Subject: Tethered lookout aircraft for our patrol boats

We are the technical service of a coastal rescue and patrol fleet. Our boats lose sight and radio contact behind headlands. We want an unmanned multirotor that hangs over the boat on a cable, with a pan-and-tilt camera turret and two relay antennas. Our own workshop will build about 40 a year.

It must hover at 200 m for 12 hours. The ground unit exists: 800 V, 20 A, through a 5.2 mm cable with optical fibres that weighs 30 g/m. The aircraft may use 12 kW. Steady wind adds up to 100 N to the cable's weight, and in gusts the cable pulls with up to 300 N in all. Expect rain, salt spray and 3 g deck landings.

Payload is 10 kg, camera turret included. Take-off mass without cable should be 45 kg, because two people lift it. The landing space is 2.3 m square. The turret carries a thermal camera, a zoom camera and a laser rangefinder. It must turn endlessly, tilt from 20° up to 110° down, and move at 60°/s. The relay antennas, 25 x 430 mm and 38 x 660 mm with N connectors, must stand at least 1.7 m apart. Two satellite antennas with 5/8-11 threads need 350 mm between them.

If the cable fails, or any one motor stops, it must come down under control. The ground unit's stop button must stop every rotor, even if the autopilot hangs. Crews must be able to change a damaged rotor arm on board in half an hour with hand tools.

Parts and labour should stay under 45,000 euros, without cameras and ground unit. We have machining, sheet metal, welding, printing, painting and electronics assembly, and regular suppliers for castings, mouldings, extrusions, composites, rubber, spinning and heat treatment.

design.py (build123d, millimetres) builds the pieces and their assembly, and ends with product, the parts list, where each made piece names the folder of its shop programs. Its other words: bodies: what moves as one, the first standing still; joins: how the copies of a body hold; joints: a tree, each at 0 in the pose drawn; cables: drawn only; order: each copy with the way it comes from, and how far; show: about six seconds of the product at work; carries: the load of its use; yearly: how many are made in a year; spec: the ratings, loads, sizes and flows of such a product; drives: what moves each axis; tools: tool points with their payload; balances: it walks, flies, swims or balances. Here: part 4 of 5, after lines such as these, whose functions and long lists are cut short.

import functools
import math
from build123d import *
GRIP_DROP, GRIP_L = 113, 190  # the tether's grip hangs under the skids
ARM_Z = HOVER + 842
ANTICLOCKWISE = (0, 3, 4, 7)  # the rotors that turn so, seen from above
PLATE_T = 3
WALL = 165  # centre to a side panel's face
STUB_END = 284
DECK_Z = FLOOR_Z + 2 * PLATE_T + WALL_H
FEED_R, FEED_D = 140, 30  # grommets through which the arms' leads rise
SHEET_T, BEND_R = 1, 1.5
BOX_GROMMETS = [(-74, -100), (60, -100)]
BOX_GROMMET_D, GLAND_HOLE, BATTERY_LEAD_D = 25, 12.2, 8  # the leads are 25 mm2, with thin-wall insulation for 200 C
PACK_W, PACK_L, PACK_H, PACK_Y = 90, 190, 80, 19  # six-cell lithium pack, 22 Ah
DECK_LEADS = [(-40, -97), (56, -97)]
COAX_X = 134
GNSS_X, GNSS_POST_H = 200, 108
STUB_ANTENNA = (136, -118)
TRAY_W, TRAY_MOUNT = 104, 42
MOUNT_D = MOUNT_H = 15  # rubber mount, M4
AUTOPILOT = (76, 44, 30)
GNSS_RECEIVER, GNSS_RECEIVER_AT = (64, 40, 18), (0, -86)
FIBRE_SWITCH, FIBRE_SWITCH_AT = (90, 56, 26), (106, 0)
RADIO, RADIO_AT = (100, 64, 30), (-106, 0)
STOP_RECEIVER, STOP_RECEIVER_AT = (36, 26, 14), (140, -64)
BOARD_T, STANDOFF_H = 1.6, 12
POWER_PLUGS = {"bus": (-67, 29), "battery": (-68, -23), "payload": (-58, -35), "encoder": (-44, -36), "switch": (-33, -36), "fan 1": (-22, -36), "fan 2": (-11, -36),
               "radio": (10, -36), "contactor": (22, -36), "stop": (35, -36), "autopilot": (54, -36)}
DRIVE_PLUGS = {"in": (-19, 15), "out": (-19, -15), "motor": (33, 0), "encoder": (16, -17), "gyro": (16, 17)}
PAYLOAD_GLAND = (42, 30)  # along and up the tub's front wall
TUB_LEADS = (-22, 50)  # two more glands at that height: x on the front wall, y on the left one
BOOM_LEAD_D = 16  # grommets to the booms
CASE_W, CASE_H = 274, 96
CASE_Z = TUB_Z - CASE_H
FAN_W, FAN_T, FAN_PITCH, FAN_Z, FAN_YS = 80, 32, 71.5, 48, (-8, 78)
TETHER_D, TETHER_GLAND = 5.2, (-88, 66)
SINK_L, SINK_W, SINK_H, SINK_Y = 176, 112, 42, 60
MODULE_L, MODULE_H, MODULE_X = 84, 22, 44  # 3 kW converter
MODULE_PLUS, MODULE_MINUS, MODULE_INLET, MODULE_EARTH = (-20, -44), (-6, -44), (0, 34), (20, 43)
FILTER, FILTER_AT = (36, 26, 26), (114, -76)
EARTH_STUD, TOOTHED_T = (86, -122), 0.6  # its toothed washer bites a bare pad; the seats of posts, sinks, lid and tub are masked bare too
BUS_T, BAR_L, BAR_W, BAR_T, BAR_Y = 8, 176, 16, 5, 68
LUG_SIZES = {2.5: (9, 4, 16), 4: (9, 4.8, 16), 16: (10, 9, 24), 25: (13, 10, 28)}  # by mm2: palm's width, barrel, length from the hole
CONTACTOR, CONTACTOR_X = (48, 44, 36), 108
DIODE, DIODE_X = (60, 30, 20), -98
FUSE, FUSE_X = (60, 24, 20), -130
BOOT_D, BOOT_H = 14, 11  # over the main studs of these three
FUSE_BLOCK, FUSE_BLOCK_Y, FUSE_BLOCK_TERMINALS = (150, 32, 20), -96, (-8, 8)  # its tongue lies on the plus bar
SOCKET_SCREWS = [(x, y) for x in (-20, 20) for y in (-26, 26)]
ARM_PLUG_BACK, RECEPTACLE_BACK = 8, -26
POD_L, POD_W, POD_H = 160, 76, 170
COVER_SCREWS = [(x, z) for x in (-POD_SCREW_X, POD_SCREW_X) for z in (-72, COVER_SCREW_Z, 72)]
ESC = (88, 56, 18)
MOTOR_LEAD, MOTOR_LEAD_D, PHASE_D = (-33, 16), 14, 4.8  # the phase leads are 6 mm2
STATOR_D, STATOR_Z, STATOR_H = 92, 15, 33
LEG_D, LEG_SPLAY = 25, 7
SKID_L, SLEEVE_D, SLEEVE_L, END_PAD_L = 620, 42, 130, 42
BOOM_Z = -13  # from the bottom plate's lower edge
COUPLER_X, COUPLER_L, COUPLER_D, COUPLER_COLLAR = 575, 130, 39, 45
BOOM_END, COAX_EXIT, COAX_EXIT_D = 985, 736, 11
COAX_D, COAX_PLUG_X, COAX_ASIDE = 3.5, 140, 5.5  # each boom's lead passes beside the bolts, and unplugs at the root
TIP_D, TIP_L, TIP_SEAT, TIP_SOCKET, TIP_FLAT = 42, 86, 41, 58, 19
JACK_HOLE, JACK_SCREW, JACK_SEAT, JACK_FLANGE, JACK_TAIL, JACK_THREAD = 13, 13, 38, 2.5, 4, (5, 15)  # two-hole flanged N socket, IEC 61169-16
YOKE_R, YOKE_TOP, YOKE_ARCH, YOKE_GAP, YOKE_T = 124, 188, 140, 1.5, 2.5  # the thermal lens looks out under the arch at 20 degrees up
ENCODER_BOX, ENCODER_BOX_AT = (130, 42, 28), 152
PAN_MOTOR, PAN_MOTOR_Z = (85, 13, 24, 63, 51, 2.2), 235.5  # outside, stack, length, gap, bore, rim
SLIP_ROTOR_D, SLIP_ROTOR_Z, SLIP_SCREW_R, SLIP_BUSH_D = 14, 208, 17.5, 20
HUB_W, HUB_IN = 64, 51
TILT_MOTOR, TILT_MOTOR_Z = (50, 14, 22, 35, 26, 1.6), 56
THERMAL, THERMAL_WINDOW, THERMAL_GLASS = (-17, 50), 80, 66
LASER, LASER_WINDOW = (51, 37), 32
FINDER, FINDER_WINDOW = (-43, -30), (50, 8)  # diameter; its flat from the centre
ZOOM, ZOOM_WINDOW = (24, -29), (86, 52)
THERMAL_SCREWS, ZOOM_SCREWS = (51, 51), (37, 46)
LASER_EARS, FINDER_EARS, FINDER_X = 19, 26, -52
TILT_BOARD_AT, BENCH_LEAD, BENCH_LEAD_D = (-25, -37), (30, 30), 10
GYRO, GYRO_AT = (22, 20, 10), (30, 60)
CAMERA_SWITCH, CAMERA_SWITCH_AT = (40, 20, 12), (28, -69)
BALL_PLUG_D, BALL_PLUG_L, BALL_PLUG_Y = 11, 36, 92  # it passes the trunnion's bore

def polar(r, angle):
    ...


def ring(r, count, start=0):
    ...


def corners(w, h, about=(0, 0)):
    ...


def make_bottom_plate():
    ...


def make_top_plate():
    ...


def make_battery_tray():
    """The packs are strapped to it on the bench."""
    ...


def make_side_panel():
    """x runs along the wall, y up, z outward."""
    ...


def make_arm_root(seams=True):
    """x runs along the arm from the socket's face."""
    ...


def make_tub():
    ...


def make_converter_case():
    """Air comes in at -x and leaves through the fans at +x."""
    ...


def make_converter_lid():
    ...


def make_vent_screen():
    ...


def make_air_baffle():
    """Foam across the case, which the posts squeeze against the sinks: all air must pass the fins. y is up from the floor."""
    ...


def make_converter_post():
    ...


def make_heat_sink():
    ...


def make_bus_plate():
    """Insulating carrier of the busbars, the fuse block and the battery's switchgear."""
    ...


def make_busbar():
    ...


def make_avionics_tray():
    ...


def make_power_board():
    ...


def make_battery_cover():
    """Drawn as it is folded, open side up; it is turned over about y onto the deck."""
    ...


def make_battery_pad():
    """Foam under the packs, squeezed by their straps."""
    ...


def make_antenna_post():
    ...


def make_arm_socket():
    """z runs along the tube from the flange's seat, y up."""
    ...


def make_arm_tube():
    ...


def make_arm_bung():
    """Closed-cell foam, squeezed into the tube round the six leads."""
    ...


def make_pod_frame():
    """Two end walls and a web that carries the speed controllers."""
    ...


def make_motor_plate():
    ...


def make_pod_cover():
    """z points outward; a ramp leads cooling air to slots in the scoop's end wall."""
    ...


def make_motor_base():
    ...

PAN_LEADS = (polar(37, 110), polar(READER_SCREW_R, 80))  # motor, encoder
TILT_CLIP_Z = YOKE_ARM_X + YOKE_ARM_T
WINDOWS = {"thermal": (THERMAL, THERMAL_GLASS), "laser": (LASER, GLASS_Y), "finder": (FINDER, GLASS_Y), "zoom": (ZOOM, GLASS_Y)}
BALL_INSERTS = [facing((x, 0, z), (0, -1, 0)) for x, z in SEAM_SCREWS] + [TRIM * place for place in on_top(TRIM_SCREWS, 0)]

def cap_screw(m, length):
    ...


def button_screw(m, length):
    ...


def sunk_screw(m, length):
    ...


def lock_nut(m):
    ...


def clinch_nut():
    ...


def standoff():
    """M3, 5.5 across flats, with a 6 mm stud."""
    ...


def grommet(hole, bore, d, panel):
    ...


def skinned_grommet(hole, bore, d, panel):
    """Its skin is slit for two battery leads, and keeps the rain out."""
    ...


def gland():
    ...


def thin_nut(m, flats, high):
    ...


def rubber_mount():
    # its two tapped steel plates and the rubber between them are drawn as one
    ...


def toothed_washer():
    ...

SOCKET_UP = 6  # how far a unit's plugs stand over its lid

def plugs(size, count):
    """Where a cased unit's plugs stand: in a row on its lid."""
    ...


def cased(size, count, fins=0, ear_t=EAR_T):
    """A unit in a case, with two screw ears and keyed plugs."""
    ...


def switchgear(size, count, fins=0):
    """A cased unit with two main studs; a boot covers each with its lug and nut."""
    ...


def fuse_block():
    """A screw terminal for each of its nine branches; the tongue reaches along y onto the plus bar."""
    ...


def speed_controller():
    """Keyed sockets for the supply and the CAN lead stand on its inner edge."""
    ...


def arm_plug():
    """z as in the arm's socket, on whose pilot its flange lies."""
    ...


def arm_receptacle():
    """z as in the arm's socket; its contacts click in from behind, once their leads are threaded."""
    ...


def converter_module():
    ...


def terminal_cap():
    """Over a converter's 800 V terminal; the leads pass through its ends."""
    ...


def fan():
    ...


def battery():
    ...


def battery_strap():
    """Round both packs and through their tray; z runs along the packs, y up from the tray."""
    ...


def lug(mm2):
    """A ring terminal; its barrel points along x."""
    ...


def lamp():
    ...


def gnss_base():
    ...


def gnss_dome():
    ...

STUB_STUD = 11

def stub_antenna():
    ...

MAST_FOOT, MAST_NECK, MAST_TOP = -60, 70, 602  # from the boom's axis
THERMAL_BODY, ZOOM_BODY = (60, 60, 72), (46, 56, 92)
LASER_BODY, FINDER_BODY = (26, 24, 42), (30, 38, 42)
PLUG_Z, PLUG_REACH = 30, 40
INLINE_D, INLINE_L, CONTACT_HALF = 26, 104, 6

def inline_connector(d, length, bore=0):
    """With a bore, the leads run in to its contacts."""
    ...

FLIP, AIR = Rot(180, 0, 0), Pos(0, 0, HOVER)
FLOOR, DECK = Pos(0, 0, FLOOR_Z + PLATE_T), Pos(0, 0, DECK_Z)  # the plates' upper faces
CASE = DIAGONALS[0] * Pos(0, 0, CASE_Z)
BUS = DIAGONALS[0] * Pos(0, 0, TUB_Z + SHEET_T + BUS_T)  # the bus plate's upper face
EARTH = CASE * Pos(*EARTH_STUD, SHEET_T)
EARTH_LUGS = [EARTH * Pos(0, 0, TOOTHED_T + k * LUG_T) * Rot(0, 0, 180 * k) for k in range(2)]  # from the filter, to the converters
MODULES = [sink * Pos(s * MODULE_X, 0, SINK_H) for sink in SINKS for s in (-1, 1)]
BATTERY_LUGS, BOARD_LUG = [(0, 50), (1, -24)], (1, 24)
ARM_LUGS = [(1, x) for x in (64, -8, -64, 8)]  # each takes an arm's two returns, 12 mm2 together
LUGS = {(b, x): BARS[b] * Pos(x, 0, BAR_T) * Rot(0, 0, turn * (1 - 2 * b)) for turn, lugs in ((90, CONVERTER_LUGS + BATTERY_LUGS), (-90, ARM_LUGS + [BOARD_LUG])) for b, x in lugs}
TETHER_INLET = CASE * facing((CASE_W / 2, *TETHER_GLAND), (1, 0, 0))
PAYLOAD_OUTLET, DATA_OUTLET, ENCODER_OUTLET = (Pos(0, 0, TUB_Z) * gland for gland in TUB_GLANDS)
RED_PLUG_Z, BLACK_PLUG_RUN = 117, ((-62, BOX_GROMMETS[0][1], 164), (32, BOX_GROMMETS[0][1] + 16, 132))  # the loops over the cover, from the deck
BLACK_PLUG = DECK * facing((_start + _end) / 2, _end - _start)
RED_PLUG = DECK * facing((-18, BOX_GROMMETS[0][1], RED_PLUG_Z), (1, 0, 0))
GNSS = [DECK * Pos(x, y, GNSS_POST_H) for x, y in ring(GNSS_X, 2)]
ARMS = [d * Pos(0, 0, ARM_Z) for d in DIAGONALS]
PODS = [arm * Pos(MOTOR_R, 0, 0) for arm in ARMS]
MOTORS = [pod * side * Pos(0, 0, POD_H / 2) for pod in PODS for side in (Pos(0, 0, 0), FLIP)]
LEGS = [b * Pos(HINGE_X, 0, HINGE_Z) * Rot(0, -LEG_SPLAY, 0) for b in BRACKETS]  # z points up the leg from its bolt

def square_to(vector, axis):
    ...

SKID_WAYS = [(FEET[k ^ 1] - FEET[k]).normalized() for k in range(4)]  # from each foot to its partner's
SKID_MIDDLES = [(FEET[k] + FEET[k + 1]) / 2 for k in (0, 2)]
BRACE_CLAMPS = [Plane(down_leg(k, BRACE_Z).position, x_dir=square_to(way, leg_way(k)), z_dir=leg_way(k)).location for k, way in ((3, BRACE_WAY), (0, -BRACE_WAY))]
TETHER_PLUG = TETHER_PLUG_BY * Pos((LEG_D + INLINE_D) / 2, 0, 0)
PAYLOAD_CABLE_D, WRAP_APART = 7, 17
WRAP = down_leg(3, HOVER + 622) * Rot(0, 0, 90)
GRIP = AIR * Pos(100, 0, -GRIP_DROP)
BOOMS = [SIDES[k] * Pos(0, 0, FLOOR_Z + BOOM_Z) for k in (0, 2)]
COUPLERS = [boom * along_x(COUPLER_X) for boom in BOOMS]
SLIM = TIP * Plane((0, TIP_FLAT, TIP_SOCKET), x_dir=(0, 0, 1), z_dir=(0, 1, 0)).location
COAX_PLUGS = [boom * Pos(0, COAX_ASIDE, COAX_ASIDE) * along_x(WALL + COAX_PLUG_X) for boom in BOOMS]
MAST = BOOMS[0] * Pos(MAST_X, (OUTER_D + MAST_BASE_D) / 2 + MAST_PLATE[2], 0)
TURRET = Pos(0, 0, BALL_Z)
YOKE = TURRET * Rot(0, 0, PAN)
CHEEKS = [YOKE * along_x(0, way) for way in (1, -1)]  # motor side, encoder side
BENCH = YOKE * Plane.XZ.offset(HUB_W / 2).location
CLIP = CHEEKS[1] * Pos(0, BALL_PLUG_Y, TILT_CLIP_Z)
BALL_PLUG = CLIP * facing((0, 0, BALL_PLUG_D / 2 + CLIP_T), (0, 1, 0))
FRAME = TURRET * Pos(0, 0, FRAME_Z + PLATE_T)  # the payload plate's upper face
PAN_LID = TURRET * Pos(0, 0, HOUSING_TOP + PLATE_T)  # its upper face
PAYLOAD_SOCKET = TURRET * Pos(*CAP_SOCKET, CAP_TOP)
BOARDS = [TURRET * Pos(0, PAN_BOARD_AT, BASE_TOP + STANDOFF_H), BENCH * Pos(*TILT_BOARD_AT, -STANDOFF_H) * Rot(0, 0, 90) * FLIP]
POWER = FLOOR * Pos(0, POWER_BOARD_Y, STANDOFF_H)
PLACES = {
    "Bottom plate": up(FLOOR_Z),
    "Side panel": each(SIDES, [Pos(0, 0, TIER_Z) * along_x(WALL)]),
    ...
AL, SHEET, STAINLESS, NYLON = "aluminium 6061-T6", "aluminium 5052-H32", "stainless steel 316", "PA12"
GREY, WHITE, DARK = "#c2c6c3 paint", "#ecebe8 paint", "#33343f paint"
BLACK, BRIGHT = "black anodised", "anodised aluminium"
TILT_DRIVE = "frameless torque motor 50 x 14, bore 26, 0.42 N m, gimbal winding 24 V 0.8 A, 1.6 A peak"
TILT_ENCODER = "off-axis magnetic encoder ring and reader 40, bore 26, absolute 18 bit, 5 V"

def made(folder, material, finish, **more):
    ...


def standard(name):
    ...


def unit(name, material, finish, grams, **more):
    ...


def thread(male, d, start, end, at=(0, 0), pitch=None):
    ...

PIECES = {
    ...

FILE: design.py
    "Tilt bearing inner ring": standard("BEARING 6804"),
    "Tilt stator": unit(TILT_DRIVE, "laminated silicon steel, copper", "copper", 113),
    "Tilt rotor": unit(TILT_DRIVE, "steel ring with neodymium magnets", "nickel", 49),
    "Tilt encoder reader": unit(TILT_ENCODER, "aluminium", "green", 14),
    "Tilt encoder ring": unit(TILT_ENCODER, "steel", "black magnetic rim on steel", 25),
    "Optical bench": made("optical_bench", AL, BLACK),
    "Bench grommet": unit("rubber grommet for a 10 mm hole, 10 x 6, 5 mm panel", "rubber", "black rubber", 0.7, flexible=True),
    "Bench screw": standard("ISO10642 M3x12"),
    "Thermal camera": unit("thermal camera 640 x 512 with 50 mm lens, 24 V 4 W", "aluminium", BLACK, 620, threads=[thread(False, 3, 0, -7, at) for at in corners(*THERMAL_SCREWS)]),
    "Zoom camera": unit("HD daylight camera with 30 x zoom, 24 V 5 W", "aluminium", BLACK, 480, threads=[thread(False, 3, 0, -7, at) for at in corners(*ZOOM_SCREWS)]),
    "Camera screw": standard("ISO4762 M3x10"),
    "Laser emitter": unit("rangefinder laser emitter 1535 nm, 24 V 2 W", "aluminium", BLACK, 60),
    "Laser receiver": unit("rangefinder receiver, 24 V 1 W", "aluminium", BLACK, 90),
    "Laser screw": standard("ISO4762 M3x8"),
    "Gyro": unit("three-axis rate gyro for gimbals, I2C, 5 V 0.05 W", "aluminium", BLACK, 12),
    "Camera switch": unit("four-port Ethernet switch that passes its supply on, 24 V 1 W", "aluminium", BLACK, 18),
    "Sensor screw": standard("ISO4762 M3x8"),
    "Ball front": made("ball_front", NYLON, WHITE, inside="black paint"),
    "Ball rear": made("ball_rear", NYLON, WHITE, inside="black paint"),
    "Thermal window": unit("germanium window 83 x 2, coated", "glass", "#4d5f66 paint", 58),
    "Laser window": unit("coated glass window 2 mm, cut to the laser opening", "glass", "#14151f paint", 5),
    "Finder window": unit("coated glass window 2 mm, cut to the finder opening", "glass", "#14151f paint", 8),
    "Zoom window": unit("coated glass window 2 mm, cut to the zoom opening", "glass", "#14151f paint", 22),
    "Ball insert": standard("INSERT M3x6"),
    "Trim weight": made("trim_weight", "brass C360", "brass"),
    "Trim screw": standard("ISO4762 M3x20"),
    "Ball screw": standard("ISO4762 M3x10"),
}


def copy(name, k=0):
    return f"{name}-{k + 1}"


def every(*names):
    return [copy(name, k) for name in names for k in range(len(PLACES[name]))]


def share(k, count):
    """The k-th set of count copies."""
    return range(k * count, (k + 1) * count)


def way(place, local=(0, 0, 1)):
    return [round(v, 6) + 0 for v in (place * Pos(*local)).position - place.position]


def spot(place, local=(0, 0, 0)):
    return [round(v, 3) + 0 for v in (place * Pos(*local)).position]


def put(name, which=None, side=(0, 0, 1), travel=40, along_with=None, **more):
    """Steps that bring these copies in along a direction of their own, one step for each direction."""
    steps = {}
    for k in range(len(PLACES[name])) if which is None else [which] if isinstance(which, int) else which:
        steps.setdefault(tuple(way(PLACES[name][k], side)), []).extend(copy(n, k) for n in (name, along_with) if n)
    return [{"put": copies, "from": list(direction), "travel": travel, **more} for direction, copies in steps.items()]


def first(name, k=0):
    return [{"put": [copy(name, k)]}]


def group(name, steps, direction, travel):
    """Builds something aside, then brings it in."""
    return [{"group": name, "steps": steps}, {"put": ["@" + name], "from": list(direction), "travel": travel}]


def for_each(which, steps):
    return [step for k in which for step in steps(k)]


def prop(k):
    hand = k in ANTICLOCKWISE
    return copy("Anticlockwise propeller" if hand else "Clockwise propeller", [j for j in range(8) if (j in ANTICLOCKWISE) == hand].index(k))


def pairs(a, b, kind, ratio=1):
    """A join from each copy of a to its copy of b; ratio copies of a share one of b."""
    return [[copy(a, k), copy(b, k // ratio), kind] for k in range(len(PLACES[a]))]


BELOW = (0, 0, -1)
ROTOR_NAMES = [f"{where} {level} rotor" for where in ("rear right", "rear left", "front left", "front right") for level in ("upper", "lower")]


def motor_steps(k):
    bell = first("Motor bell", k) + put("Motor shaft", k, BELOW, 130) + put("Magnet ring", k, BELOW, 60)
    adapter = first("Prop adapter", k) + put("Prop dowel", share(k, 2))
    motor = (first("Motor base", k) + put("Motor bearing outer ring", 2 * k, BELOW, 20, "Motor bearing inner ring") + put("Motor bearing outer ring", 2 * k + 1, travel=20, along_with="Motor bearing inner ring")
             + put("Motor stator", k) + group(f"bell {k + 1}", bell, way(MOTORS[k]), 70) + put("Motor circlip", k, BELOW, 10) + group(f"adapter {k + 1}", adapter, way(MOTORS[k]), 70)
             + put("Motor plate", k, BELOW, 20) + put("Motor screw", share(k, 4)) + put("Motor grommet", k, BELOW, 15))
    return group(f"motor {k + 1}", motor, way(MOTORS[k]), 30) + put("Plate screw", share(k, 4))


def arm_steps(k):
    pod = (first("Pod frame", k) + put("Arm socket", 2 * k + 1) + put("Socket screw", share(2 * k + 1, 4)) + put("Lamp", k) + put("Lamp nut", k, travel=15) + put("Speed controller", share(k, 2), travel=50) + put("Controller screw", share(k, 2))
           + put("Controller nut", share(k, 2)) + for_each(share(k, 2), motor_steps))
    outward = way(ARMS[k], (1, 0, 0))
    arm = (first("Arm socket", 2 * k) + put("Arm plug", k, BELOW) + put("Arm tube", k, travel=70) + put("Arm bung", k, BELOW, 45) + group(f"pod {k + 1}", pod, outward, 70)
           + put("Arm pin", share(k, 2), travel=15) + put("Socket pinch screw", share(k, 4)) + put("Pod cover", share(k, 2)) + put("Pod cover screw", share(k, 2 * len(COVER_SCREWS))))
    screws = [{"put": [copy("Socket screw", j)], "path": [[30 * v for v in outward], [0, 0, math.copysign(150, y)]]} for j, (_, y) in zip(share(2 * k, 4), SOCKET_SCREWS)]
    return group(f"arm {k + 1}", arm, outward, 30) + screws


def sink_steps(k):
    sink = first("Heat sink", k) + put("Converter", share(k, 2)) + put("Converter screw", share(k, 8)) + put("Terminal cap", share(k, 2), travel=20)
    return group(f"converter bank {k + 1}", sink, (0, 0, 1), 110)


def hub_steps(k):
    """The bearing is pressed on its trunnion by the inner ring, and then into the hub by a sleeve on the outer ring."""
    trunnion = first("Trunnion", k) + put("Tilt bearing inner ring", k, along_with="Tilt bearing outer ring")
    hub = first("Tilt hub", k) + put("Tilt seal", k, travel=45) + group(f"trunnion {k + 1}", trunnion, way(CHEEKS[k], BELOW), 60)
    if k == 0:
        hub += put("Tilt stator", 0, BELOW) + put("Tilt rotor", 0, BELOW)
    else:
        hub += put("Tilt encoder reader", 0, BELOW) + put("Tilt encoder ring", 0, BELOW)
    return group(f"hub {k + 1}", hub, way(BENCH, BELOW), 80)


def leg_steps(k):
    leg = first("Leg eye", k) + put("White leg" if k % 2 else "Dark leg", k // 2, BELOW, 50)
    return group(f"leg {k + 1}", leg, way(LEGS[k], BELOW), 50) + put("Leg bolt", k, travel=60) + put("Leg nut", k, travel=15)


def clamp_steps(name, k, j):
    """Clamp k of that name, the j-th of all, slides up its leg."""
    return put(name, k, BELOW, 450) + put("Fork bolt", j, travel=30) + put("Fork nut", j, travel=12) + put("Clamp pinch screw", j, travel=20)


def boom_steps(k):
    inner = first("Inner boom", k) + put("Boom coupler", k, travel=50)
    return (put("Boom coax plug", k) + group(f"boom {k + 1}", inner, way(COUPLERS[k]), 120) + put("Outer boom", k, travel=110) + put("Boom bolt", (k, k + 2), travel=60) + put("Boom nut", (k, k + 2), travel=15)
            + put("Boom pinch screw", k, travel=30))


CONVERTER_STEPS = (first("Converter case") + put("Vent screen", travel=10) + put("Inlet filter", travel=110) + put("Filter screw") + put("Filter nut", travel=15) + put("Earth screw") + put("Earth washer", travel=20)
                   + put("Earth terminal", 0, travel=20) + put("Earth terminal", 1, travel=20) + put("Earth nut", travel=20) + put("Fan", travel=30) + put("Fan screw")
                   + put("Cable gland", 0) + put("Gland nut", 0, travel=10) + for_each(range(2), sink_steps) + put("Sink screw") + put("Air baffle", side=(0, 1, 0), travel=110) + put("Converter post", travel=110) + put("Case screw") + put("Converter lid")
                   + put("Tub") + put("Tub grommet", travel=10) + put("Bus plate", travel=100) + put("Post screw") + put("Busbar", travel=100) + put("Busbar screw")
                   + for_each(("Ring terminal", "Battery terminal", "Board terminal", "Fuse block", "Contactor", "Ideal diode", "Battery fuse"), lambda name: put(name, travel=100))
                   + put("Terminal screw") + put("Switchgear screw") + put("Cable gland", range(1, 4)) + put("Gland nut", range(1, 4), travel=10))
DECK_STEPS = (first("Top plate") + put("Clinch nut", range(8, 16), travel=10) + put("Cable gland", (4, 5)) + put("Gland nut", (4, 5), travel=10) + put("Antenna post") + put("Antenna post screw") + put("Stub antenna") + put("Stub antenna nut", travel=15))
BATTERY_STEPS = first("Battery tray") + put("Feed grommet", (6, 7), travel=10) + put("Battery pad") + put("Battery", 0) + put("Battery", 1) + [{"put": every("Battery strap"), "in_place": "threaded"}]
BALL_STEPS = (first("Optical bench") + put("Bench grommet", travel=12) + put("Gyro") + put("Camera switch") + put("Sensor screw")
              + put("Standoff", share(1, 4)) + put("Drive board", 1) + put("Board screw", share(1, 4)) + for_each(range(2), hub_steps) + put("Bench screw")
              + put("Thermal camera", side=BELOW, travel=120) + put("Zoom camera", side=BELOW, travel=130) + put("Camera screw") + put("Laser emitter") + put("Laser receiver") + put("Laser screw")
              + group("rear shell", first("Ball rear") + put("Ball insert") + put("Trim weight") + put("Trim screw"), way(YOKE, (0, 1, 0)), 120)
              + group("front shell", first("Ball front") + for_each(WINDOWS, lambda kind: put(kind.capitalize() + " window", side=BELOW, travel=100)), way(YOKE, (0, -1, 0)), 120) + put("Ball screw", travel=130)
              + put("Yoke arm") + put("Stop pin") + put("Trunnion circlip", travel=10) + put("Trunnion set screw") + put("Trunnion bung", travel=15) + put("Trunnion cable bung", travel=15))
PAN_STEPS = (first("Pan housing") + put("Pan seal", side=BELOW, travel=20) + for_each(range(2), lambda k: put("Pan bearing outer ring", k, travel=80, along_with="Pan bearing inner ring")) + put("Housing circlip", travel=60)
             + put("Pan spindle", side=BELOW, travel=90) + put("Spindle circlip", travel=60) + put("Pan stator", travel=50) + put("Pan rotor") + put("Pan encoder ring") + put("Slip ring bush", travel=60)
             + group("pan lid", first("Pan lid") + put("Lid grommet", travel=10) + put("Pan encoder reader", side=BELOW) + put("Lid screw", range(4, 7)), (0, 0, 1), 20) + put("Lid screw", range(4))
             + put("Slip ring case", travel=80, along_with="Slip ring rotor") + put("Lid screw", range(7, 10)) + put("Turret base", side=BELOW) + put("Housing screw")
             + put("Standoff", range(4)) + put("Drive board", 0, travel=80) + put("Board screw", range(4))
             + group("cap", first("Turret cap") + put("Payload socket") + put("Payload socket nut", travel=15), (0, 0, 1), 100) + put("Cap screw") + put("Yoke bridge", side=BELOW) + put("Bridge screw"))
TURRET_STEPS = (PAN_STEPS + group("ball", BALL_STEPS, BELOW, 60) + put("Yoke arm screw")
                + group("ball connector", first("Ball connector") + put("Connector clip", side=(0, 1, 0)), way(CLIP), 30) + put("Clip screw")
                + put("Yoke shell", side=(0, -1, 0), travel=140) + put("Yoke shell screw") + put("Rubber mount") + put("Turret screw")
                + group("payload frame", first("Payload plate") + put("Video encoder") + put("Unit screw", (10, 11)), (0, 0, 1), 130)
                + put("Mount screw", share(2, 4)) + put("Payload strut", side=(1, 0, 0), travel=100) + put("Strut screw") + put("Payload plug", travel=20))
ORDER = (
    first("Bottom plate") + put("Clinch nut", range(8), travel=10) + put("Feed grommet", range(6), travel=10) + put("Gel mount") + put("Mount screw", range(4)) + put("Avionics tray") + put("Mount screw", share(1, 4))
    + for_each(("Autopilot", "Satellite receiver", "Fibre switch", "Relay radio", "Stop receiver"), put) + put("Unit screw", range(10)) + put("Standoff", range(8, 14)) + put("Power board") + put("Board screw", range(8, 14))
    + put("Arm root") + put("Arm receptacle") + put("Side panel", side=(0, 1, 0), travel=110) + put("Deck screw", range(32))
    + group("converter and tub", CONVERTER_STEPS, BELOW, 40) + put("Flange screw", range(8))
    + put("Boom bracket", side=(1, 0, 0)) + put("Leg bracket", side=(1, 0, 0)) + put("Bracket screw")
    + group("deck", DECK_STEPS, (0, 0, 1), 40) + put("Deck screw", range(32, 64)) + group("packs on their tray", BATTERY_STEPS, (0, 0, 1), 130) + put("Flange screw", range(8, 12))
    + group("battery cover", first("Battery cover") + put("Cover grommet", travel=10), (0, 0, 1), 110) + put("Cover screw")
    + put("Red battery plug", side=(1, 0, 0), travel=20) + put("Black battery plug", travel=20)
    + put("Satellite antenna base", along_with="Satellite antenna dome") + for_each(range(4), arm_steps) + for_each(range(4), leg_steps)
    + group("turret", TURRET_STEPS, BELOW, 620) + for_each(range(4), lambda k: clamp_steps("Frame clamp", k, k))
    + put("Brace clamp", 0, BELOW, 80) + put("Clamp pinch screw", 4, travel=20) + group("brace", first("Brace") + put("Brace end", travel=50), way(BRACE_CLAMPS[0], BELOW), 80)
    + put("Fork bolt", 4, travel=30) + put("Fork nut", 4, travel=12) + clamp_steps("Brace clamp", 1, 5)
    + for_each(range(4), lambda k: [{"put": [copy("Skid tee", k)], "from": way(LEGS[k], BELOW), "travel": 50}]) + put("Tee pin", travel=35) + put("Tee screw") + put("Tee nut", travel=12)
    + put("Skid sleeve", side=(0, -1, 0), travel=60) + put("Skid", travel=SKID_L) + put("End pad", travel=60) + put("Skid plug", travel=20)
    + for_each(range(2), boom_steps) + put("Boom tip", travel=50) + put("Boom plug", travel=20) + put("Boom grommet", side=(0, 1, 0), travel=10)
    + put("Antenna socket") + put("Antenna socket screw") + put("Slim antenna foot", along_with="Slim antenna radome")
    + group("thick antenna", first("Antenna plate") + put("Thick antenna foot", side=(0, 1, 0), along_with="Thick antenna radome") + put("Saddle", (2, 3), (0, 1, 0)) + put("Saddle screw", range(4, 8)), (0, 1, 0), 40)
    + put("Saddle", (0, 1), (0, 1, 0)) + put("Saddle screw", range(4))
    + put("Tether connector", side=(1, 0, 0), travel=30) + [{"put": every("Cable tie", "Cable wrap", "Sleeve tie"), "in_place": "tied"}] + put("Tether grip", side=BELOW, travel=20)
    + for_each(range(8), lambda k: [{"put": [prop(k)], "from": way(MOTORS[k]), "travel": 45}]) + put("Prop washer", travel=25) + put("Prop nut", travel=20)
)

JOINS = (
    [[copy("Clinch nut", k), copy("Bottom plate" if k < 8 else "Top plate"), "press"] for k in range(16)]
    + [[copy("Feed grommet", k), copy("Bottom plate" if k < 6 else "Battery tray"), "snap"] for k in range(8)] + pairs("Cover grommet", "Battery cover", "snap", 2)
    + pairs("Tub grommet", "Tub", "snap", 2) + pairs("Motor grommet", "Motor base", "snap") + pairs("Lid grommet", "Pan lid", "snap") + pairs("Bench grommet", "Optical bench", "snap")
    + [["Vent screen-1", "Converter case-1", "glue"], ["Air baffle-1", "Converter case-1", "glue"], ["Battery pad-1", "Battery tray-1", "glue"]]
    + [[strap, held, "tie"] for strap in every("Battery strap") for held in every("Battery", "Battery tray")]
    + pairs("Terminal cap", "Converter", "glue") + pairs("Arm receptacle", "Arm root", "glue") + [[copy("Arm plug", k), copy("Arm socket", 2 * k), "glue"] for k in range(4)] + pairs("Arm bung", "Arm tube", "press") + pairs("Arm socket", "Arm tube", "clamp", 2)
    + pairs("Motor stator", "Motor base", "glue") + pairs("Motor bearing outer ring", "Motor base", "press", 2) + pairs("Motor bearing inner ring", "Motor shaft", "glue", 2)
    + pairs("Motor bell", "Motor shaft", "press") + pairs("Magnet ring", "Motor bell", "glue") + pairs("Motor circlip", "Motor shaft", "snap") + pairs("Prop dowel", "Prop adapter", "press", 2)
    + [[copy(name, j), copy("White leg" if k % 2 else "Dark leg", k // 2), kind] for name, kind, legs in (("Leg eye", "glue", range(4)), ("Frame clamp", "clamp", range(4)), ("Skid tee", "clamp", range(4)), ("Tee pin", "press", range(4)), ("Brace clamp", "clamp", (3, 0)))
       for j, k in enumerate(legs)]
    + pairs("Brace end", "Brace", "glue", 2) + pairs("Skid tee", "Skid", "glue", 2) + pairs("Skid sleeve", "Skid", "press", 2) + pairs("Skid plug", "Skid", "press", 2) + [["End pad-1", "Skid-2", "press"]]
    + pairs("Cable tie", "Tether connector", "tie", 2) + pairs("Cable tie", "Dark leg", "tie", 2) + [["Cable wrap-1", "White leg-2", "glue"]]
    + [[tie, held, "tie"] for tie, held in zip(every("Sleeve tie"), ("End pad-1", "Skid sleeve-3", "Skid sleeve-4"))]
    + pairs("Boom bracket", "Inner boom", "clamp") + pairs("Boom grommet", "Outer boom", "snap") + pairs("Connector clip", "Ball connector", "clamp")
    + pairs("Boom coupler", "Inner boom", "glue") + [["Boom tip-1", "Outer boom-2", "glue"], ["Boom plug-1", "Outer boom-1", "press"]]
    + [[copy("Saddle", k), "Outer boom-1" if k < 2 else "Thick antenna foot-1", "clamp"] for k in range(4)]
    + [["Pan seal-1", "Pan housing-1", "press"], ["Housing circlip-1", "Pan housing-1", "snap"], ["Spindle circlip-1", "Pan spindle-1", "snap"], ["Pan stator-1", "Pan housing-1", "glue"],
       ["Pan rotor-1", "Pan spindle-1", "glue"], ["Pan encoder ring-1", "Pan spindle-1", "glue"], ["Stop pin-1", "Yoke arm-1", "press"],
       ["Slip ring bush-1", "Pan spindle-1", "press"], ["Slip ring rotor-1", "Slip ring bush-1", "press"], ["Trunnion bung-1", "Trunnion-1", "press"], ["Trunnion cable bung-1", "Trunnion-2", "press"],
       ["Tilt stator-1", "Tilt hub-1", "glue"], ["Tilt rotor-1", "Trunnion-1", "glue"], ["Tilt encoder reader-1", "Tilt hub-2", "glue"], ["Tilt encoder ring-1", "Trunnion-2", "glue"]]
    + pairs("Pan bearing outer ring", "Pan housing", "press", 2) + pairs("Pan bearing inner ring", "Pan spindle", "press", 2) + pairs("Trunnion circlip", "Trunnion", "snap")
    + pairs("Tilt seal", "Tilt hub", "press") + pairs("Tilt bearing outer ring", "Tilt hub", "press") + pairs("Tilt bearing inner ring", "Trunnion", "press")
    + pairs("Ball insert", "Ball rear", "press", len(BALL_INSERTS)) + [[copy(kind.capitalize() + " window"), "Ball front-1", "glue"] for kind in WINDOWS]
)

BODIES = {
    "airframe": ["Bottom plate-1"],
    **{name: [prop(k)] + [copy(n, k) for n in ("Motor shaft", "Motor circlip", "Motor bell", "Magnet ring", "Prop adapter", "Prop washer", "Prop nut")]
       + [copy(n, j) for n in ("Motor bearing inner ring", "Prop dowel") for j in share(k, 2)] for k, name in enumerate(ROTOR_NAMES)},
    "yoke": every("Pan spindle", "Pan bearing inner ring", "Spindle circlip", "Pan rotor", "Pan encoder ring", "Slip ring rotor", "Slip ring bush", "Yoke bridge", "Bridge screw", "Yoke arm", "Yoke arm screw", "Stop pin", "Trunnion",
                  "Trunnion bung", "Trunnion cable bung", "Trunnion circlip", "Trunnion set screw", "Yoke shell", "Yoke shell screw", "Tilt bearing inner ring", "Tilt rotor", "Tilt encoder ring",
                  "Ball connector", "Connector clip", "Clip screw"),
    "ball": every("Optical bench", "Bench grommet", "Tilt hub", "Tilt seal", "Tilt bearing outer ring", "Tilt stator", "Tilt encoder reader", "Bench screw", "Thermal camera", "Zoom camera", "Camera screw", "Laser emitter", "Laser receiver",
                  "Laser screw", "Ball front", "Ball rear", "Thermal window", "Laser window", "Finder window", "Zoom window", "Ball insert", "Ball screw", "Trim weight", "Trim screw", "Gyro", "Camera switch", "Sensor screw")
    + ["Drive board-2"] + [copy(n, k) for n in ("Standoff", "Board screw") for k in share(1, 4)],
}

# ================================================================ cables
RED, BLACK_LEAD, GREY_LEAD, YELLOW, CORD = "#d8403c rubber", "black rubber", "#77797c rubber", "#e0b52a rubber", "#8fd0c0 fabric"
EARTH_LEAD = "#9ab52a rubber"
IN_TRAY_GAP, UNDER_TRAY, CROSSING = TRAY_W / 2 + 7, MOUNT_H / 2, 41  # beside and under the tray; over the busbars


def path(place, *points):
    return [(place * Pos(*p)).position for p in points]


def lead(d, finish, points, bodies=("airframe",), bend=3.3):
    """A cable along straight runs; each corner is rounded to bend diameters, or as far as the runs allow. The last of bodies holds all further points."""
    ways = [(b - a).normalized() for a, b in zip(points, points[1:])]
    turns = [0] + [math.tan(math.radians(a.get_angle(b)) / 2) for a, b in zip(ways, ways[1:])] + [0]
    room = [(b - a).length / max(s + t, 1e-6) for a, b, s, t in zip(points, points[1:], turns, turns[1:])]
    through = []
    for k, point in enumerate(points):
        before, after = max(k - 1, 0), min(k, len(ways) - 1)
        back = turns[k] * min(bend * d, room[before], room[after])
        for at, direction in ((point - ways[before] * back, ways[before]), (point + ways[after] * back, ways[after])):
            if not through or math.dist(at, through[-1][1]) > 0.5:
                through.append([bodies[min(k, len(bodies) - 1)], [round(v, 2) + 0 for v in at], [round(v, 3) + 0 for v in direction]])
    return {"d": d, "finish": finish, "through": through}


def hanging(d, finish, points):
    return lead(d, finish, points, bend=14)


def ports(name, size, count):
    return path(PLACES[name][0], *plugs(size, count))


def rise(port, level, place=FLOOR):
    """From a plug straight up to a level."""
    return [port, Vector(port.X, port.Y, place.position.Z + level)]


def hop(a, b, level, place=FLOOR, between=()):
    return rise(a, level, place) + path(place, *[(x, y, level) for x, y in between]) + rise(b, level, place)[::-1]


def down_well(port, level, gap, well, to):
    """From a plug down beside the tray, under it and through the bottom plate's middle; well and to are in the bus plate's frame."""
    return rise(port, level) + path(FLOOR, (*gap, level), (*gap, UNDER_TRAY)) + path(BUS, (*well, FLOOR.position.Z - BUS.position.Z + UNDER_TRAY), (*well, to))


def from_lug(place, mm2, out=0, side=0):
    """The mouth of a ring terminal's barrel, and a point so far before it."""
    _, barrel, length = LUG_SIZES[mm2]
    return path(place, (length, side, barrel / 2), (length + out, side, barrel / 2))


def up_from_lug(at, mm2, level, out, side=0):
    """Out of a busbar's ring terminal and up to a level over the bus plate."""
    mouth, before = from_lug(LUGS[at], mm2, out, side)
    return [mouth] + rise(before, level, BUS)


def boot(size, x, side, toward):
    """Where a lead leaves a main stud of the switchgear; toward is an angle on the bus plate."""
    u, v = polar(BOOT_D / 2, toward)
    return path(BUS, (x + u, side * size[0] / 3 + v, size[2] + BOOT_H / 2))


def on_board(place, plug, shift=0):
    return path(place, (plug[0] + shift, plug[1], BOARD_T))[0]


PILOT_PORTS, RECEIVER_PORTS = ports("Autopilot", AUTOPILOT, 7), ports("Satellite receiver", GNSS_RECEIVER, 3)
SWITCH_PORTS, RADIO_PORTS, ENCODER_PORTS = ports("Fibre switch", FIBRE_SWITCH, 5), ports("Relay radio", RADIO, 4), ports("Video encoder", ENCODER_BOX, 3)
FILTER_PORTS, STOP_PORTS, BRANCH_PORTS = ports("Inlet filter", FILTER, 3), ports("Stop receiver", STOP_RECEIVER, 2), ports("Fuse block", FUSE_BLOCK, 9)
COIL_PORT, TAP_PORT = ports("Contactor", CONTACTOR, 1) + ports("Battery fuse", FUSE, 1)
POWER_PORTS = {name: on_board(POWER, at) for name, at in POWER_PLUGS.items()}
ARM_BRANCHES, BOARD_BRANCH = ((7, 8), (3, 4), (0, 1), (6, 5)), 2  # the fuse of each speed controller, and the power board's
RETURN_LEVELS, RETURN_VIA = (CROSSING, BAR_T + LUG_SIZES[16][1] / 2, CROSSING, CROSSING + 8), ([(100, 80)], [], [(-105, 75)], [])


def tether_leads():
    inlet = lambda k, x: path(MODULES[k], (x, MODULE_INLET[1], MODULE_H + 3))
    earth = lambda k, x, y=0: path(MODULES[k], (MODULE_EARTH[0] + x, MODULE_EARTH[1] + y, MODULE_H + 3))
    level = SHEET_T + SINK_H + MODULE_H + 3
    slack = [(0, 0, 20), (-24, 22, 20), (-24, 22, -100), (-24, -22, -100), (-24, -22, -5)]  # this loop stays loose however the bridle swings, so no pull reaches the connector
    to_filter, to_converters = from_lug(EARTH_LUGS[0], 4, 22), from_lug(EARTH_LUGS[1], 4, 46)
    leads = [
        hanging(TETHER_D, "#dcd9d0 rubber", path(GRIP, (0, 0, -GRIP_L), (0, 0, -GRIP_L / 2), (0, 0, -10), *slack) + path(AIR, (135, 0, -32), (206, 0, 60)) + path(TETHER_PLUG, (0, 0, -120), (0, 0, -INLINE_L / 2))),
        lead(TETHER_D, BLACK_LEAD, path(TETHER_PLUG, (0, 0, INLINE_L / 2), (0, 0, 75)) + path(AIR, (246, -20, 366), (298, -26, 425), (298, -12, 492), (258, 30, 535), (182, 72, 612))
             + path(TETHER_INLET, (0, 0, 39), (0, 0, -7)) + rise(FILTER_PORTS[0], TETHER_GLAND[1], CASE)[::-1], bend=5),
        lead(4, RED, rise(FILTER_PORTS[1], level, CASE) + path(CASE, (88, FILTER_AT[1], level)) + inlet(2, -24) + inlet(2, -5.5)),
        lead(4, EARTH_LEAD, to_filter + path(EARTH, (38, 16, 18.5), (38, FILTER_AT[1] - FILTER[0] / 2 - EARTH_STUD[1], 18.5)), bend=3),
        lead(4, EARTH_LEAD, to_converters[:1] + rise(to_converters[1], level, CASE) + earth(2, 0, 4)),
        lead(4, EARTH_LEAD, earth(2, 5.5) + earth(3, -5.5)),
        lead(4, EARTH_LEAD, earth(3, 5.5) + earth(3, 21) + earth(0, -61) + earth(0, -5.5)),
        lead(4, EARTH_LEAD, earth(0, 5.5) + earth(1, -5.5)),
        lead(4, RED, inlet(2, 5.5) + inlet(3, -5.5)),
        lead(4, RED, inlet(3, 5.5) + inlet(3, 36) + inlet(0, -36) + inlet(0, -5.5)),
        lead(4, RED, inlet(0, 5.5) + inlet(1, -5.5)),
        lead(3, YELLOW, down_well(SWITCH_PORTS[2], 48, (IN_TRAY_GAP, 0), (17, -12), -20) + path(CASE, (17, -42, 82.5), (70, -42, 82.5)) + rise(FILTER_PORTS[2], 82.5, CASE)[::-1]),
    ]
    for k, module in enumerate(MODULES):
        for bar, terminal in enumerate((MODULE_PLUS, MODULE_MINUS)):
            x = round(((-1) ** k * -MODULE_X + terminal[0]) * (-1) ** (k // 2))
            leads.append(lead(6, (RED, BLACK_LEAD)[bar], rise(*path(module, (*terminal, MODULE_H + 6)), BAR_T + 4.5, BUS) + from_lug(LUGS[bar, x], 16)[:1]))
    return leads


def bridle():
    """A cord from the tether's grip to the middle of each skid, with two turns round it."""
    cords = []
    for middle, along in zip(SKID_MIDDLES, SKID_WAYS[::2]):
        pull = square_to(GRIP.position - middle, along).normalized()
        r, side = LEG_D / 2 + 1.6, along.cross(pull)
        turns = [(middle + along * 0.8 * k + (side * x - pull * y) * r, -side * y - pull * x) for k in range(9) for x, y in [polar(1, 90 * k)]]
        start = GRIP.position + Vector(0, 0, 1) - pull * 6
        points = [(start, (turns[0][0] - start).normalized())] + turns
        cords.append({"d": 3, "finish": CORD, "through": [["airframe", [round(v, 2) + 0 for v in at], [round(v, 3) + 0 for v in direction]] for at, direction in points]})
    return cords

def battery_leads():
    (left, y), (right, _) = BOX_GROMMETS
    face, out, d = PACK_Y - PACK_L / 2, 42, BATTERY_LEAD_D
    contact = lambda plug, side: path(plug, (0, 0, side * CONTACT_HALF))
    minus = path(DECK, (left - d / 2, face, out), (left - d / 2, y, out), (left - d / 2, y, 100), (-104, y, 132), (-85, y, 172), BLACK_PLUG_RUN[0]) + contact(BLACK_PLUG, -1)
    black = contact(BLACK_PLUG, 1) + path(DECK, BLACK_PLUG_RUN[1], (right - d / 2, y, 104), (right - d / 2, y, -30))
    black += path(FLOOR, (54, -137, 45), (38, -135, 14)) + [over_bus(38, -135, 53)] + path(BUS, (BATTERY_LUGS[1][1], -28, 53)) + from_lug(LUGS[BATTERY_LUGS[1]], 25, 13)[::-1]
    plus = path(DECK, (right + d / 2, face, out), (right + d / 2, y, out), (right + d / 2, y, RED_PLUG_Z)) + contact(RED_PLUG, 1)
    red = contact(RED_PLUG, -1) + path(DECK, (left + d / 2, y, RED_PLUG_Z), (left + d / 2, y, 65), (DECK_LEADS[0][0], y, 25), (DECK_LEADS[0][0], y, -28))
    red += path(FLOOR, (-48, -136, 28)) + [over_bus(-48, -136, FUSE[2] + BOOT_H / 2)] + boot(FUSE, FUSE_X, -1, -90)
    return [
        lead(d, BLACK_LEAD, minus), lead(d, BLACK_LEAD, black), lead(d, RED, plus), lead(d, RED, red), lead(d, RED, path(DECK, (-26, face, 60), (-26, y, 60), (26, y, 60), (26, face, 60))),
        lead(d, RED, boot(FUSE, FUSE_X, 1, 0) + boot(DIODE, DIODE_X, 1, 180)), lead(d, RED, boot(DIODE, DIODE_X, -1, 0) + boot(CONTACTOR, CONTACTOR_X, -1, 180)),
        lead(d, RED, boot(CONTACTOR, CONTACTOR_X, 1, 180) + path(BUS, (BATTERY_LUGS[0][1], CONTACTOR[0] / 3, CROSSING)) + from_lug(LUGS[BATTERY_LUGS[0]], 25, 13)[::-1]),
    ]


def over_bus(x, y, level):
    return Vector(x, y, BUS.position.Z + level)


def arm_leads(k):
    """Each speed controller has its own fused pair and CAN lead, which part at the arm's plug, and three phases; the upper one feeds the lamp."""
    leads, half = [], ESC[1] / 2
    to_root = lambda y, z: path(ARMS[k], (STUB_END + RECEPTACLE_BACK, y, z))
    in_arm = lambda y, z, low: path(ARMS[k], (STUB_END + ARM_PLUG_BACK, y, z)) + path(PODS[k], (-70, y, z), (-44, math.copysign(9, y), low), (-half - SOCKET_UP, math.copysign(9, y), low))
    for j, s, branch in zip(share(k, 2), (1, -1), ARM_BRANCHES[k]):
        plus = rise(BRANCH_PORTS[branch], CROSSING, BUS)
        minus = up_from_lug(ARM_LUGS[k], 16, RETURN_LEVELS[k], 20, 2.2 * s)[:1 if k == 1 else 3] + path(BUS, *[(*p, RETURN_LEVELS[k]) for p in RETURN_VIA[k]])
        for start, colour, out in zip((plus, minus), (RED, BLACK_LEAD), (3.5, -3.5) if k != 1 else (-3.5, 3.5)):
            feed = path(ARMS[k], (FEED_R + out, 2.6 * s, start[-1].Z - ARM_Z), (FEED_R + out, 2.6 * s, -out))
            leads += [lead(4.8, colour, start + feed + to_root(2.6 * s, -out)), lead(4.8, colour, in_arm(2.6 * s, -out, -3 * out))]
        port = PILOT_PORTS[(6, 0, 1, 5)[k]] + Vector(0, 1.4 * s, 0)
        leads += [lead(2.5, GREY_LEAD, rise(port, 9.5, ARMS[k]) + path(ARMS[k], (100, 2.6 * s, 9.5)) + to_root(2.6 * s, 9.5)), lead(2.5, GREY_LEAD, in_arm(2.6 * s, 9.5, 20))]
        for n, (x, y) in enumerate(ring(2.9, 3)):
            end = (MOTOR_LEAD[0] + x, MOTOR_LEAD[1] + y)
            leads.append(lead(PHASE_D, (RED, YELLOW, BLACK_LEAD)[n], path(MOTORS[j], (-8 - 7 * n, 10 + 2 * y, (ESC[0] - POD_H) / 2), (-8 - 7 * n, 10 + 2 * y, -31), (*end, -14 - 2 * n), (*end, STATOR_Z - 6))))
    return leads + [lead(2, BLACK_LEAD, path(PODS[k], (half, 9, 0), (42, 9, 0), (54, 0, 0), (POD_L / 2 - 14, 0, 0)))]


def avionics_leads():
    rear, case_level = lambda name: (POWER_PLUGS[name][0] * 0.7, IN_TRAY_GAP), 82.5 - (BUS.position.Z - CASE_Z)
    fan_face = CASE_W / 2 - SHEET_T - FAN_T
    leads = [
        lead(2, BLACK_LEAD, down_well(POWER_PORTS["fan 1"], 34, rear("fan 1"), (17, 4), case_level) + path(CASE, (76, 4, 82.5), (90, FAN_YS[0] + 26, 82.5), (fan_face, FAN_YS[0] + 26, 82.5))),
        lead(2, BLACK_LEAD, down_well(POWER_PORTS["fan 2"], 34, rear("fan 2"), (15, 23), case_level) + path(CASE, (40, FAN_YS[1] - 26, 82.5), (fan_face, FAN_YS[1] - 26, 82.5))),
        lead(2, BLACK_LEAD, down_well(POWER_PORTS["contactor"], 34, rear("contactor"), (24, 8), 56) + rise(COIL_PORT, 56, BUS)[::-1]),
        lead(2.2, RED, down_well(POWER_PORTS["battery"], 40, (-27, IN_TRAY_GAP), (-2, 26), 35) + rise(TAP_PORT, 35, BUS)[::-1]),
        lead(2.5, BLACK_LEAD, hop(POWER_PORTS["stop"], STOP_PORTS[1], 38, between=[(STOP_RECEIVER_AT[0], 48)])),
        lead(3, BLACK_LEAD, hop(POWER_PORTS["switch"], SWITCH_PORTS[4], 46, between=[(20, 66)])), lead(3, BLACK_LEAD, hop(POWER_PORTS["radio"], RADIO_PORTS[3], 51)),
        lead(3, GREY_LEAD, hop(POWER_PORTS["autopilot"], PILOT_PORTS[4], 70)), lead(3, GREY_LEAD, hop(RECEIVER_PORTS[1], PILOT_PORTS[3], 70)),
        lead(3, GREY_LEAD, hop(PILOT_PORTS[2], SWITCH_PORTS[3], 75, between=[(10, 18)])), lead(3, GREY_LEAD, hop(RADIO_PORTS[0], SWITCH_PORTS[1], 79)),
        lead(2.5, BLACK_LEAD, path(DECK, (*STUB_ANTENNA, -STUB_STUD), (*STUB_ANTENNA, -20)) + rise(STOP_PORTS[0], 60)[::-1]),
    ]
    plus = rise(BRANCH_PORTS[BOARD_BRANCH], CROSSING, BUS) + path(BUS, (-42, 60, CROSSING))
    for bar, start in enumerate((plus, up_from_lug(BOARD_LUG, 2.5, CROSSING, 13))):
        feed = path(ARMS[1], (FEED_R, 8.5 * (1 - 2 * bar), start[-1].Z - ARM_Z))[0]
        leads.append(lead(3.4, (RED, BLACK_LEAD)[bar], start + hop(feed, on_board(POWER, POWER_PLUGS["bus"], 2.5 - 5 * bar), 40)))
    for k, s in enumerate((1, -1)):
        points = path(GNSS[k], (0, 22, 4.5)) + path(DECK, (s * GNSS_X, 22, 52), (s * COAX_X, 0, 38), (s * COAX_X, 0, -26)) + rise(RECEIVER_PORTS[2 - 2 * k], DECK_Z - 26 - FLOOR.position.Z)[::-1]
        leads.append(lead(3, BLACK_LEAD, points))
    for k in range(2):
        start = rise(RADIO_PORTS[2 - k], 52) + path(FLOOR, (-IN_TRAY_GAP, 12 - 12 * k, 52), (-IN_TRAY_GAP, 12 - 12 * k, UNDER_TRAY), (-10 * k, 12 - 12 * k, UNDER_TRAY), (-10 * k, 12 - 12 * k, BOOM_Z - PLATE_T))
        aside = lambda x: (x, COAX_ASIDE, COAX_ASIDE)
        start += path(BOOMS[k], (110, 0, 0), (WALL + 10, 0, 0), aside(WALL + 70)) + path(COAX_PLUGS[k], (0, 0, -CONTACT_HALF))
        coil = [(WALL + 210 + 10 * n, *polar(15, 45 + 90 * n)) for n in range(17)]  # slack, to draw the boom off its plug
        inside = path(COAX_PLUGS[k], (0, 0, CONTACT_HALF)) + path(BOOMS[k], aside(WALL + 170), *coil, aside(COUPLER_X + 10), aside(COUPLER_X + 85))
        if k:
            end = path(SLIM, (0, 0, -TIP_FLAT), (0, 0, -JACK_TAIL))
        else:
            end = path(BOOMS[0], (COAX_EXIT - 16, 0, 7.5), (COAX_EXIT + 8, 0, -26.5), (COAX_EXIT + 40, 4, -39), (815, 18, -65), (855, 30, -110)) + path(MAST, (-24, 0, -140), (0, 0, -140), (0, 0, MAST_FOOT - 62))
        leads += [lead(COAX_D, BLACK_LEAD, run, bend=6) for run in (start, inside + end)]
    return leads


def payload_leads():
    main = rise(POWER_PORTS["payload"], 86) + path(FLOOR, (-45, -20, 86), (PAYLOAD_GLAND[0], -125, 86)) + [Vector(PAYLOAD_GLAND[0], -125, PAYLOAD_OUTLET.position.Z)] + path(PAYLOAD_OUTLET, (0, 0, -8), (0, 0, 21), (0, 0, 45))
    main += path(WRAP, (WRAP_APART, 0, 48), (WRAP_APART, 0, 19), (WRAP_APART, 0, -19), (WRAP_APART, 0, -42)) + path(AIR, (72, -232, 584), (103, -200, 545), (106, -165, 468), (142, -100, 480)) + path(PAYLOAD_SOCKET, (92, 0, PLUG_Z), (PLUG_REACH, 0, PLUG_Z))
    video = path(PAYLOAD_SOCKET, (PLUG_REACH, -5.5, PLUG_Z), (58, -8, PLUG_Z)) + path(AIR, (108, -150, 520), (92, -205, 420), (48, -235, 358), (0, -238, 378), (-22, -250, 440), (-48, -200, 520)) + rise(ENCODER_PORTS[0], 68, FRAME)[::-1]
    data = rise(ENCODER_PORTS[1], 60, FRAME) + path(AIR, (-70, -170, 545), (-30, -215, 470), (-26, -225, 600)) + path(DATA_OUTLET, (0, 0, 48), (0, 0, 21), (0, 0, -8), (0, 0, -20)) + path(FLOOR, (-39, -127, -22), (-39, -127, 74)) + rise(SWITCH_PORTS[0], 74)[::-1]
    leads = [lead(PAYLOAD_CABLE_D, BLACK_LEAD, main, bend=5), hanging(3, BLACK_LEAD, video), lead(3, BLACK_LEAD, data, bend=6)]
    for k, s in enumerate((1, -1)):
        points = rise(ENCODER_PORTS[2] + Vector(1.2 * s, 0, 0), 46, FRAME) + path(AIR, (-175, -42, 484 - 5 * s), (-250, -24, 464 - 5 * s), (-246, -18, 492 - 3 * s), (-192, 25, 568 - 5 * s), (-184, TUB_LEADS[1] + 1.2 * s, 610))
        points += path(Pos(0, 1.2 * s, 0) * ENCODER_OUTLET, (0, 0, 30), (0, 0, 22), (0, 0, -8), (0, 0, -20)) + hop(*path(ARMS[1], (FEED_R - 9.3, 1.2 * s, -85)), on_board(POWER, POWER_PLUGS["encoder"], 1.25 * s), 33)
        leads.append(lead(2.2, (RED, BLACK_LEAD)[k], points, bend=5))
    return leads


def turret_leads():
    pan, tilt = ({name: on_board(place, at) for name, at in DRIVE_PLUGS.items()} for place in BOARDS)
    channel, motor_end = YOKE_TOP - 5.5, TILT_MOTOR_Z - (TILT_MOTOR[2] - TILT_MOTOR[1]) / 2
    bridge = path(YOKE, (0, 0, SLIP_ROTOR_Z), (0, 0, channel)) + path(BALL_PLUG, (0, 0, channel - BALL_PLUG_Y), (0, 0, BALL_PLUG_L / 2))
    arm = path(BALL_PLUG, (0, 0, -BALL_PLUG_L / 2), (0, 0, -28)) + path(YOKE, (-117, 0, 30), (-117, 0, 0), (-TILT_CLIP_Z, 0, 0))
    behind = lambda port, depth: [port, port - Plane(BENCH).z_dir * (depth + Plane(BENCH).to_local_coords(port).Z)]
    in_ball = path(YOKE, (-HUB_IN, 0, 0), (-36, 0, 0), (-36, 32, 0)) + behind(tilt["in"], 64)[::-1]
    cameras, phases = ports("Camera switch", CAMERA_SWITCH, 4), []
    for n, colour in zip((-1, 0, 1), (RED, YELLOW, BLACK_LEAD)):
        pan_pin, tilt_pin = (on_board(place * Pos(0, 2.5 * n, 0), DRIVE_PLUGS["motor"]) for place in BOARDS)
        winding = path(TURRET * Pos(*polar(0.9, 40 + 120 * n)), (*PAN_LEADS[0], PAN_MOTOR_Z + (PAN_MOTOR[1] + PAN_MOTOR[2]) / 2))
        phases += [lead(1.4, colour, hop(pan_pin, *winding, 13.5 - 1.5 * abs(n), PAN_LID)),
                   lead(1.4, colour, behind(tilt_pin, 50 - 1.5 * n) + path(YOKE, (-14, 18 - 1.5 * n, 11), (motor_end, 18 - 1.5 * n, 11)), ["ball"])]
    return phases + [
        lead(4, GREY_LEAD, path(PAYLOAD_SOCKET, (0, 0, -12), (0, 0, -40)) + path(TURRET, (78, -10, 245), (66, 52, 245), (30, 90, 245)) + rise(pan["in"], 245, TURRET)[::-1]),
        lead(4, GREY_LEAD, rise(pan["out"], 5.5, PAN_LID) + path(PAN_LID, (-24, 12, 5.5), (-7, 3.5, 5.5))),
        lead(2.5, GREY_LEAD, hop(pan["encoder"], *path(PAN_LID, (*PAN_LEADS[1], 0.5)), 8.5, PAN_LID)),
        lead(4, GREY_LEAD, bridge, ["yoke"], bend=3),
        lead(4, GREY_LEAD, arm + in_ball, ["yoke"] * len(arm) + ["ball"], bend=3),  # a loose bundle of fine wires, which twists in the trunnion
        lead(2.5, GREY_LEAD, behind(tilt["encoder"], 47) + path(YOKE, (-53, 15, -16.7), (6 - TILT_MOTOR_Z - TILT_MOTOR[1], 15, -16.7)), ["ball"]),
        lead(2, GREY_LEAD, behind(tilt["gyro"], 34) + path(BENCH, (-8, 10, -34), (20, 10, -34)) + behind(*ports("Gyro", GYRO, 1), 34)[::-1], ["ball"]),
        lead(3, GREY_LEAD, behind(tilt["out"], 42) + behind(cameras[0], 42)[::-1], ["ball"]),
        lead(3, BLACK_LEAD, behind(cameras[1], 56) + path(BENCH, (-3, CAMERA_SWITCH_AT[1], -56), (-3, 0, -90), (*THERMAL, -90), (*THERMAL, -THERMAL_BODY[2])), ["ball"]),
        lead(3, BLACK_LEAD, behind(cameras[2], 70) + path(BENCH, (33, -63, -102), (*ZOOM, -102), (*ZOOM, -ZOOM_BODY[2])), ["ball"]),
        lead(2, BLACK_LEAD, behind(cameras[3], 76) + path(BENCH, (56, -58, -76), (56, 10, -76), (*BENCH_LEAD, -76), (*BENCH_LEAD, 24), (LASER[0] - LASER_BODY[0] / 2, BENCH_LEAD[1], 24)), ["ball"]),
        lead(2, BLACK_LEAD, path(BENCH, (LASER[0], LASER[1] - LASER_BODY[1] / 2, 30), (LASER[0], 6, 30), (FINDER_X, 6, 30), (FINDER_X, FINDER[1] + FINDER_BODY[1] / 2, 30)), ["ball"]),
    ]


CABLES = tether_leads() + bridle() + battery_leads() + for_each(range(4), arm_leads) + avionics_leads() + payload_leads() + turret_leads()


def spin(turns):
    return {name: 360 * turns * (1 if k in ANTICLOCKWISE else -1) for k, name in enumerate(ROTOR_NAMES)}


def placed(name, piece):
    return [place * piece for place in PLACES[name]]


if __name__ == "__main__":
    assembly = Compound(children=[
        *placed("Bottom plate", make_bottom_plate()),  # Bottom plate
        *placed("Side panel", make_side_panel()),  # Side panel
        *placed("Arm root", make_arm_root()),  # Arm root
        *placed("Top plate", make_top_plate()),  # Top plate
        *placed("Deck screw", button_screw(4, 10)),  # Deck screw
        *placed("Clinch nut", clinch_nut()),  # Clinch nut
        *placed("Feed grommet", grommet(FEED_D, 24, 35, PLATE_T)),  # Feed grommet
        *placed("Rubber mount", rubber_mount()),  # Rubber mount
        *placed("Gel mount", rubber_mount()),  # Gel mount
        *placed("Mount screw", button_screw(4, 6)),  # Mount screw
        *placed("Avionics tray", make_avionics_tray()),  # Avionics tray
        *placed("Autopilot", cased(AUTOPILOT, 7)),  # Autopilot
        *placed("Satellite receiver", cased(GNSS_RECEIVER, 3)),  # Satellite receiver
        *placed("Fibre switch", cased(FIBRE_SWITCH, 5, 6)),  # Fibre switch
        *placed("Relay radio", cased(RADIO, 4, 7)),  # Relay radio
        *placed("Stop receiver", cased(STOP_RECEIVER, 2)),  # Stop receiver
        *placed("Unit screw", cap_screw(3, 6)),  # Unit screw
        *placed("Standoff", standoff()),  # Standoff
        *placed("Board screw", cap_screw(3, 6)),  # Board screw
        *placed("Power board", make_power_board()),  # Power board
        *placed("Converter case", make_converter_case()),  # Converter case
        *placed("Vent screen", make_vent_screen()),  # Vent screen
        *placed("Fan", fan()),  # Fan
        *placed("Fan screw", button_screw(4, 10)),  # Fan screw
        *placed("Cable gland", gland()),  # Cable gland
        *placed("Gland nut", thin_nut(12, 18, 6)),  # Gland nut
        *placed("Inlet filter", cased(FILTER, 3)),  # Inlet filter
        *placed("Filter screw", button_screw(3, 10)),  # Filter screw
        *placed("Filter nut", lock_nut(3)),  # Filter nut
        *placed("Earth screw", button_screw(5, 16)),  # Earth screw
        *placed("Earth washer", toothed_washer()),  # Earth washer
        *placed("Earth terminal", lug(4)),  # Earth terminal
        *placed("Earth nut", lock_nut(5)),  # Earth nut
        *placed("Heat sink", make_heat_sink()),  # Heat sink
        *placed("Sink screw", button_screw(4, 10)),  # Sink screw
        *placed("Air baffle", make_air_baffle()),  # Air baffle
        *placed("Converter", converter_module()),  # Converter
        *placed("Converter screw", cap_screw(3, 12)),  # Converter screw
        *placed("Terminal cap", terminal_cap()),  # Terminal cap
        *placed("Converter post", make_converter_post()),  # Converter post
        *placed("Case screw", button_screw(5, 12)),  # Case screw
        *placed("Converter lid", make_converter_lid()),  # Converter lid
        *placed("Tub", make_tub()),  # Tub
        *placed("Tub grommet", grommet(BOOM_LEAD_D, 11, 19, SHEET_T)),  # Tub grommet
        *placed("Bus plate", make_bus_plate()),  # Bus plate
        *placed("Post screw", cap_screw(5, 20)),  # Post screw
        *placed("Busbar", make_busbar()),  # Busbar
        *placed("Busbar screw", cap_screw(3, 12)),  # Busbar screw
        *placed("Ring terminal", lug(16)),  # Ring terminal
        *placed("Battery terminal", lug(25)),  # Battery terminal
        *placed("Board terminal", lug(2.5)),  # Board terminal
        *placed("Fuse block", fuse_block()),  # Fuse block
        *placed("Terminal screw", cap_screw(5, 8)),  # Terminal screw
        *placed("Contactor", switchgear(CONTACTOR, 1)),  # Contactor
        *placed("Ideal diode", switchgear(DIODE, 0, 4)),  # Ideal diode
        *placed("Battery fuse", switchgear(FUSE, 1)),  # Battery fuse
        *placed("Switchgear screw", cap_screw(3, 10)),  # Switchgear screw
        *placed("Flange screw", button_screw(4, 8)),  # Flange screw
        *placed("Battery tray", make_battery_tray()),  # Battery tray
        *placed("Battery pad", make_battery_pad()),  # Battery pad
        *placed("Battery", battery()),  # Battery
        *placed("Battery strap", battery_strap()),  # Battery strap
        *placed("Red battery plug", inline_connector(15, 52, BATTERY_LEAD_D)),  # Red battery plug
        *placed("Black battery plug", inline_connector(14, 52, BATTERY_LEAD_D)),  # Black battery plug
        *placed("Battery cover", make_battery_cover()),  # Battery cover
        *placed("Cover screw", button_screw(4, 10)),  # Cover screw
        *placed("Cover grommet", skinned_grommet(BOX_GROMMET_D, 19, 30, SHEET_T)),  # Cover grommet
        *placed("Antenna post", make_antenna_post()),  # Antenna post
        *placed("Antenna post screw", cap_screw(8, 20)),  # Antenna post screw
        *placed("Satellite antenna base", gnss_base()),  # Satellite antenna base
        *placed("Satellite antenna dome", gnss_dome()),  # Satellite antenna dome
        *placed("Stub antenna", stub_antenna()),  # Stub antenna
        *placed("Stub antenna nut", lock_nut(6)),  # Stub antenna nut
        *placed("Arm socket", make_arm_socket()),  # Arm socket
        *placed("Socket screw", cap_screw(5, 14)),  # Socket screw
        *placed("Socket pinch screw", cap_screw(4, 16)),  # Socket pinch screw
        *placed("Arm pin", button_screw(4, 6)),  # Arm pin
        *placed("Arm plug", arm_plug()),  # Arm plug
        *placed("Arm receptacle", arm_receptacle()),  # Arm receptacle
        *placed("Arm tube", make_arm_tube()),  # Arm tube
        *placed("Arm bung", make_arm_bung()),  # Arm bung
        *placed("Pod frame", make_pod_frame()),  # Pod frame
        *placed("Lamp", lamp()),  # Lamp
        *placed("Lamp nut", thin_nut(12, 18, 6)),  # Lamp nut
        *placed("Speed controller", speed_controller()),  # Speed controller
        *placed("Controller screw", cap_screw(3, 14)),  # Controller screw
        *placed("Controller nut", lock_nut(3)),  # Controller nut
        *placed("Pod cover", make_pod_cover()),  # Pod cover
        *placed("Pod cover screw", sunk_screw(3, 10)),  # Pod cover screw
        *placed("Motor plate", make_motor_plate()),  # Motor plate
        *placed("Plate screw", button_screw(4, 12)),  # Plate screw
        *placed("Motor screw", cap_screw(4, 14)),  # Motor screw
        *placed("Motor base", make_motor_base()),  # Motor base
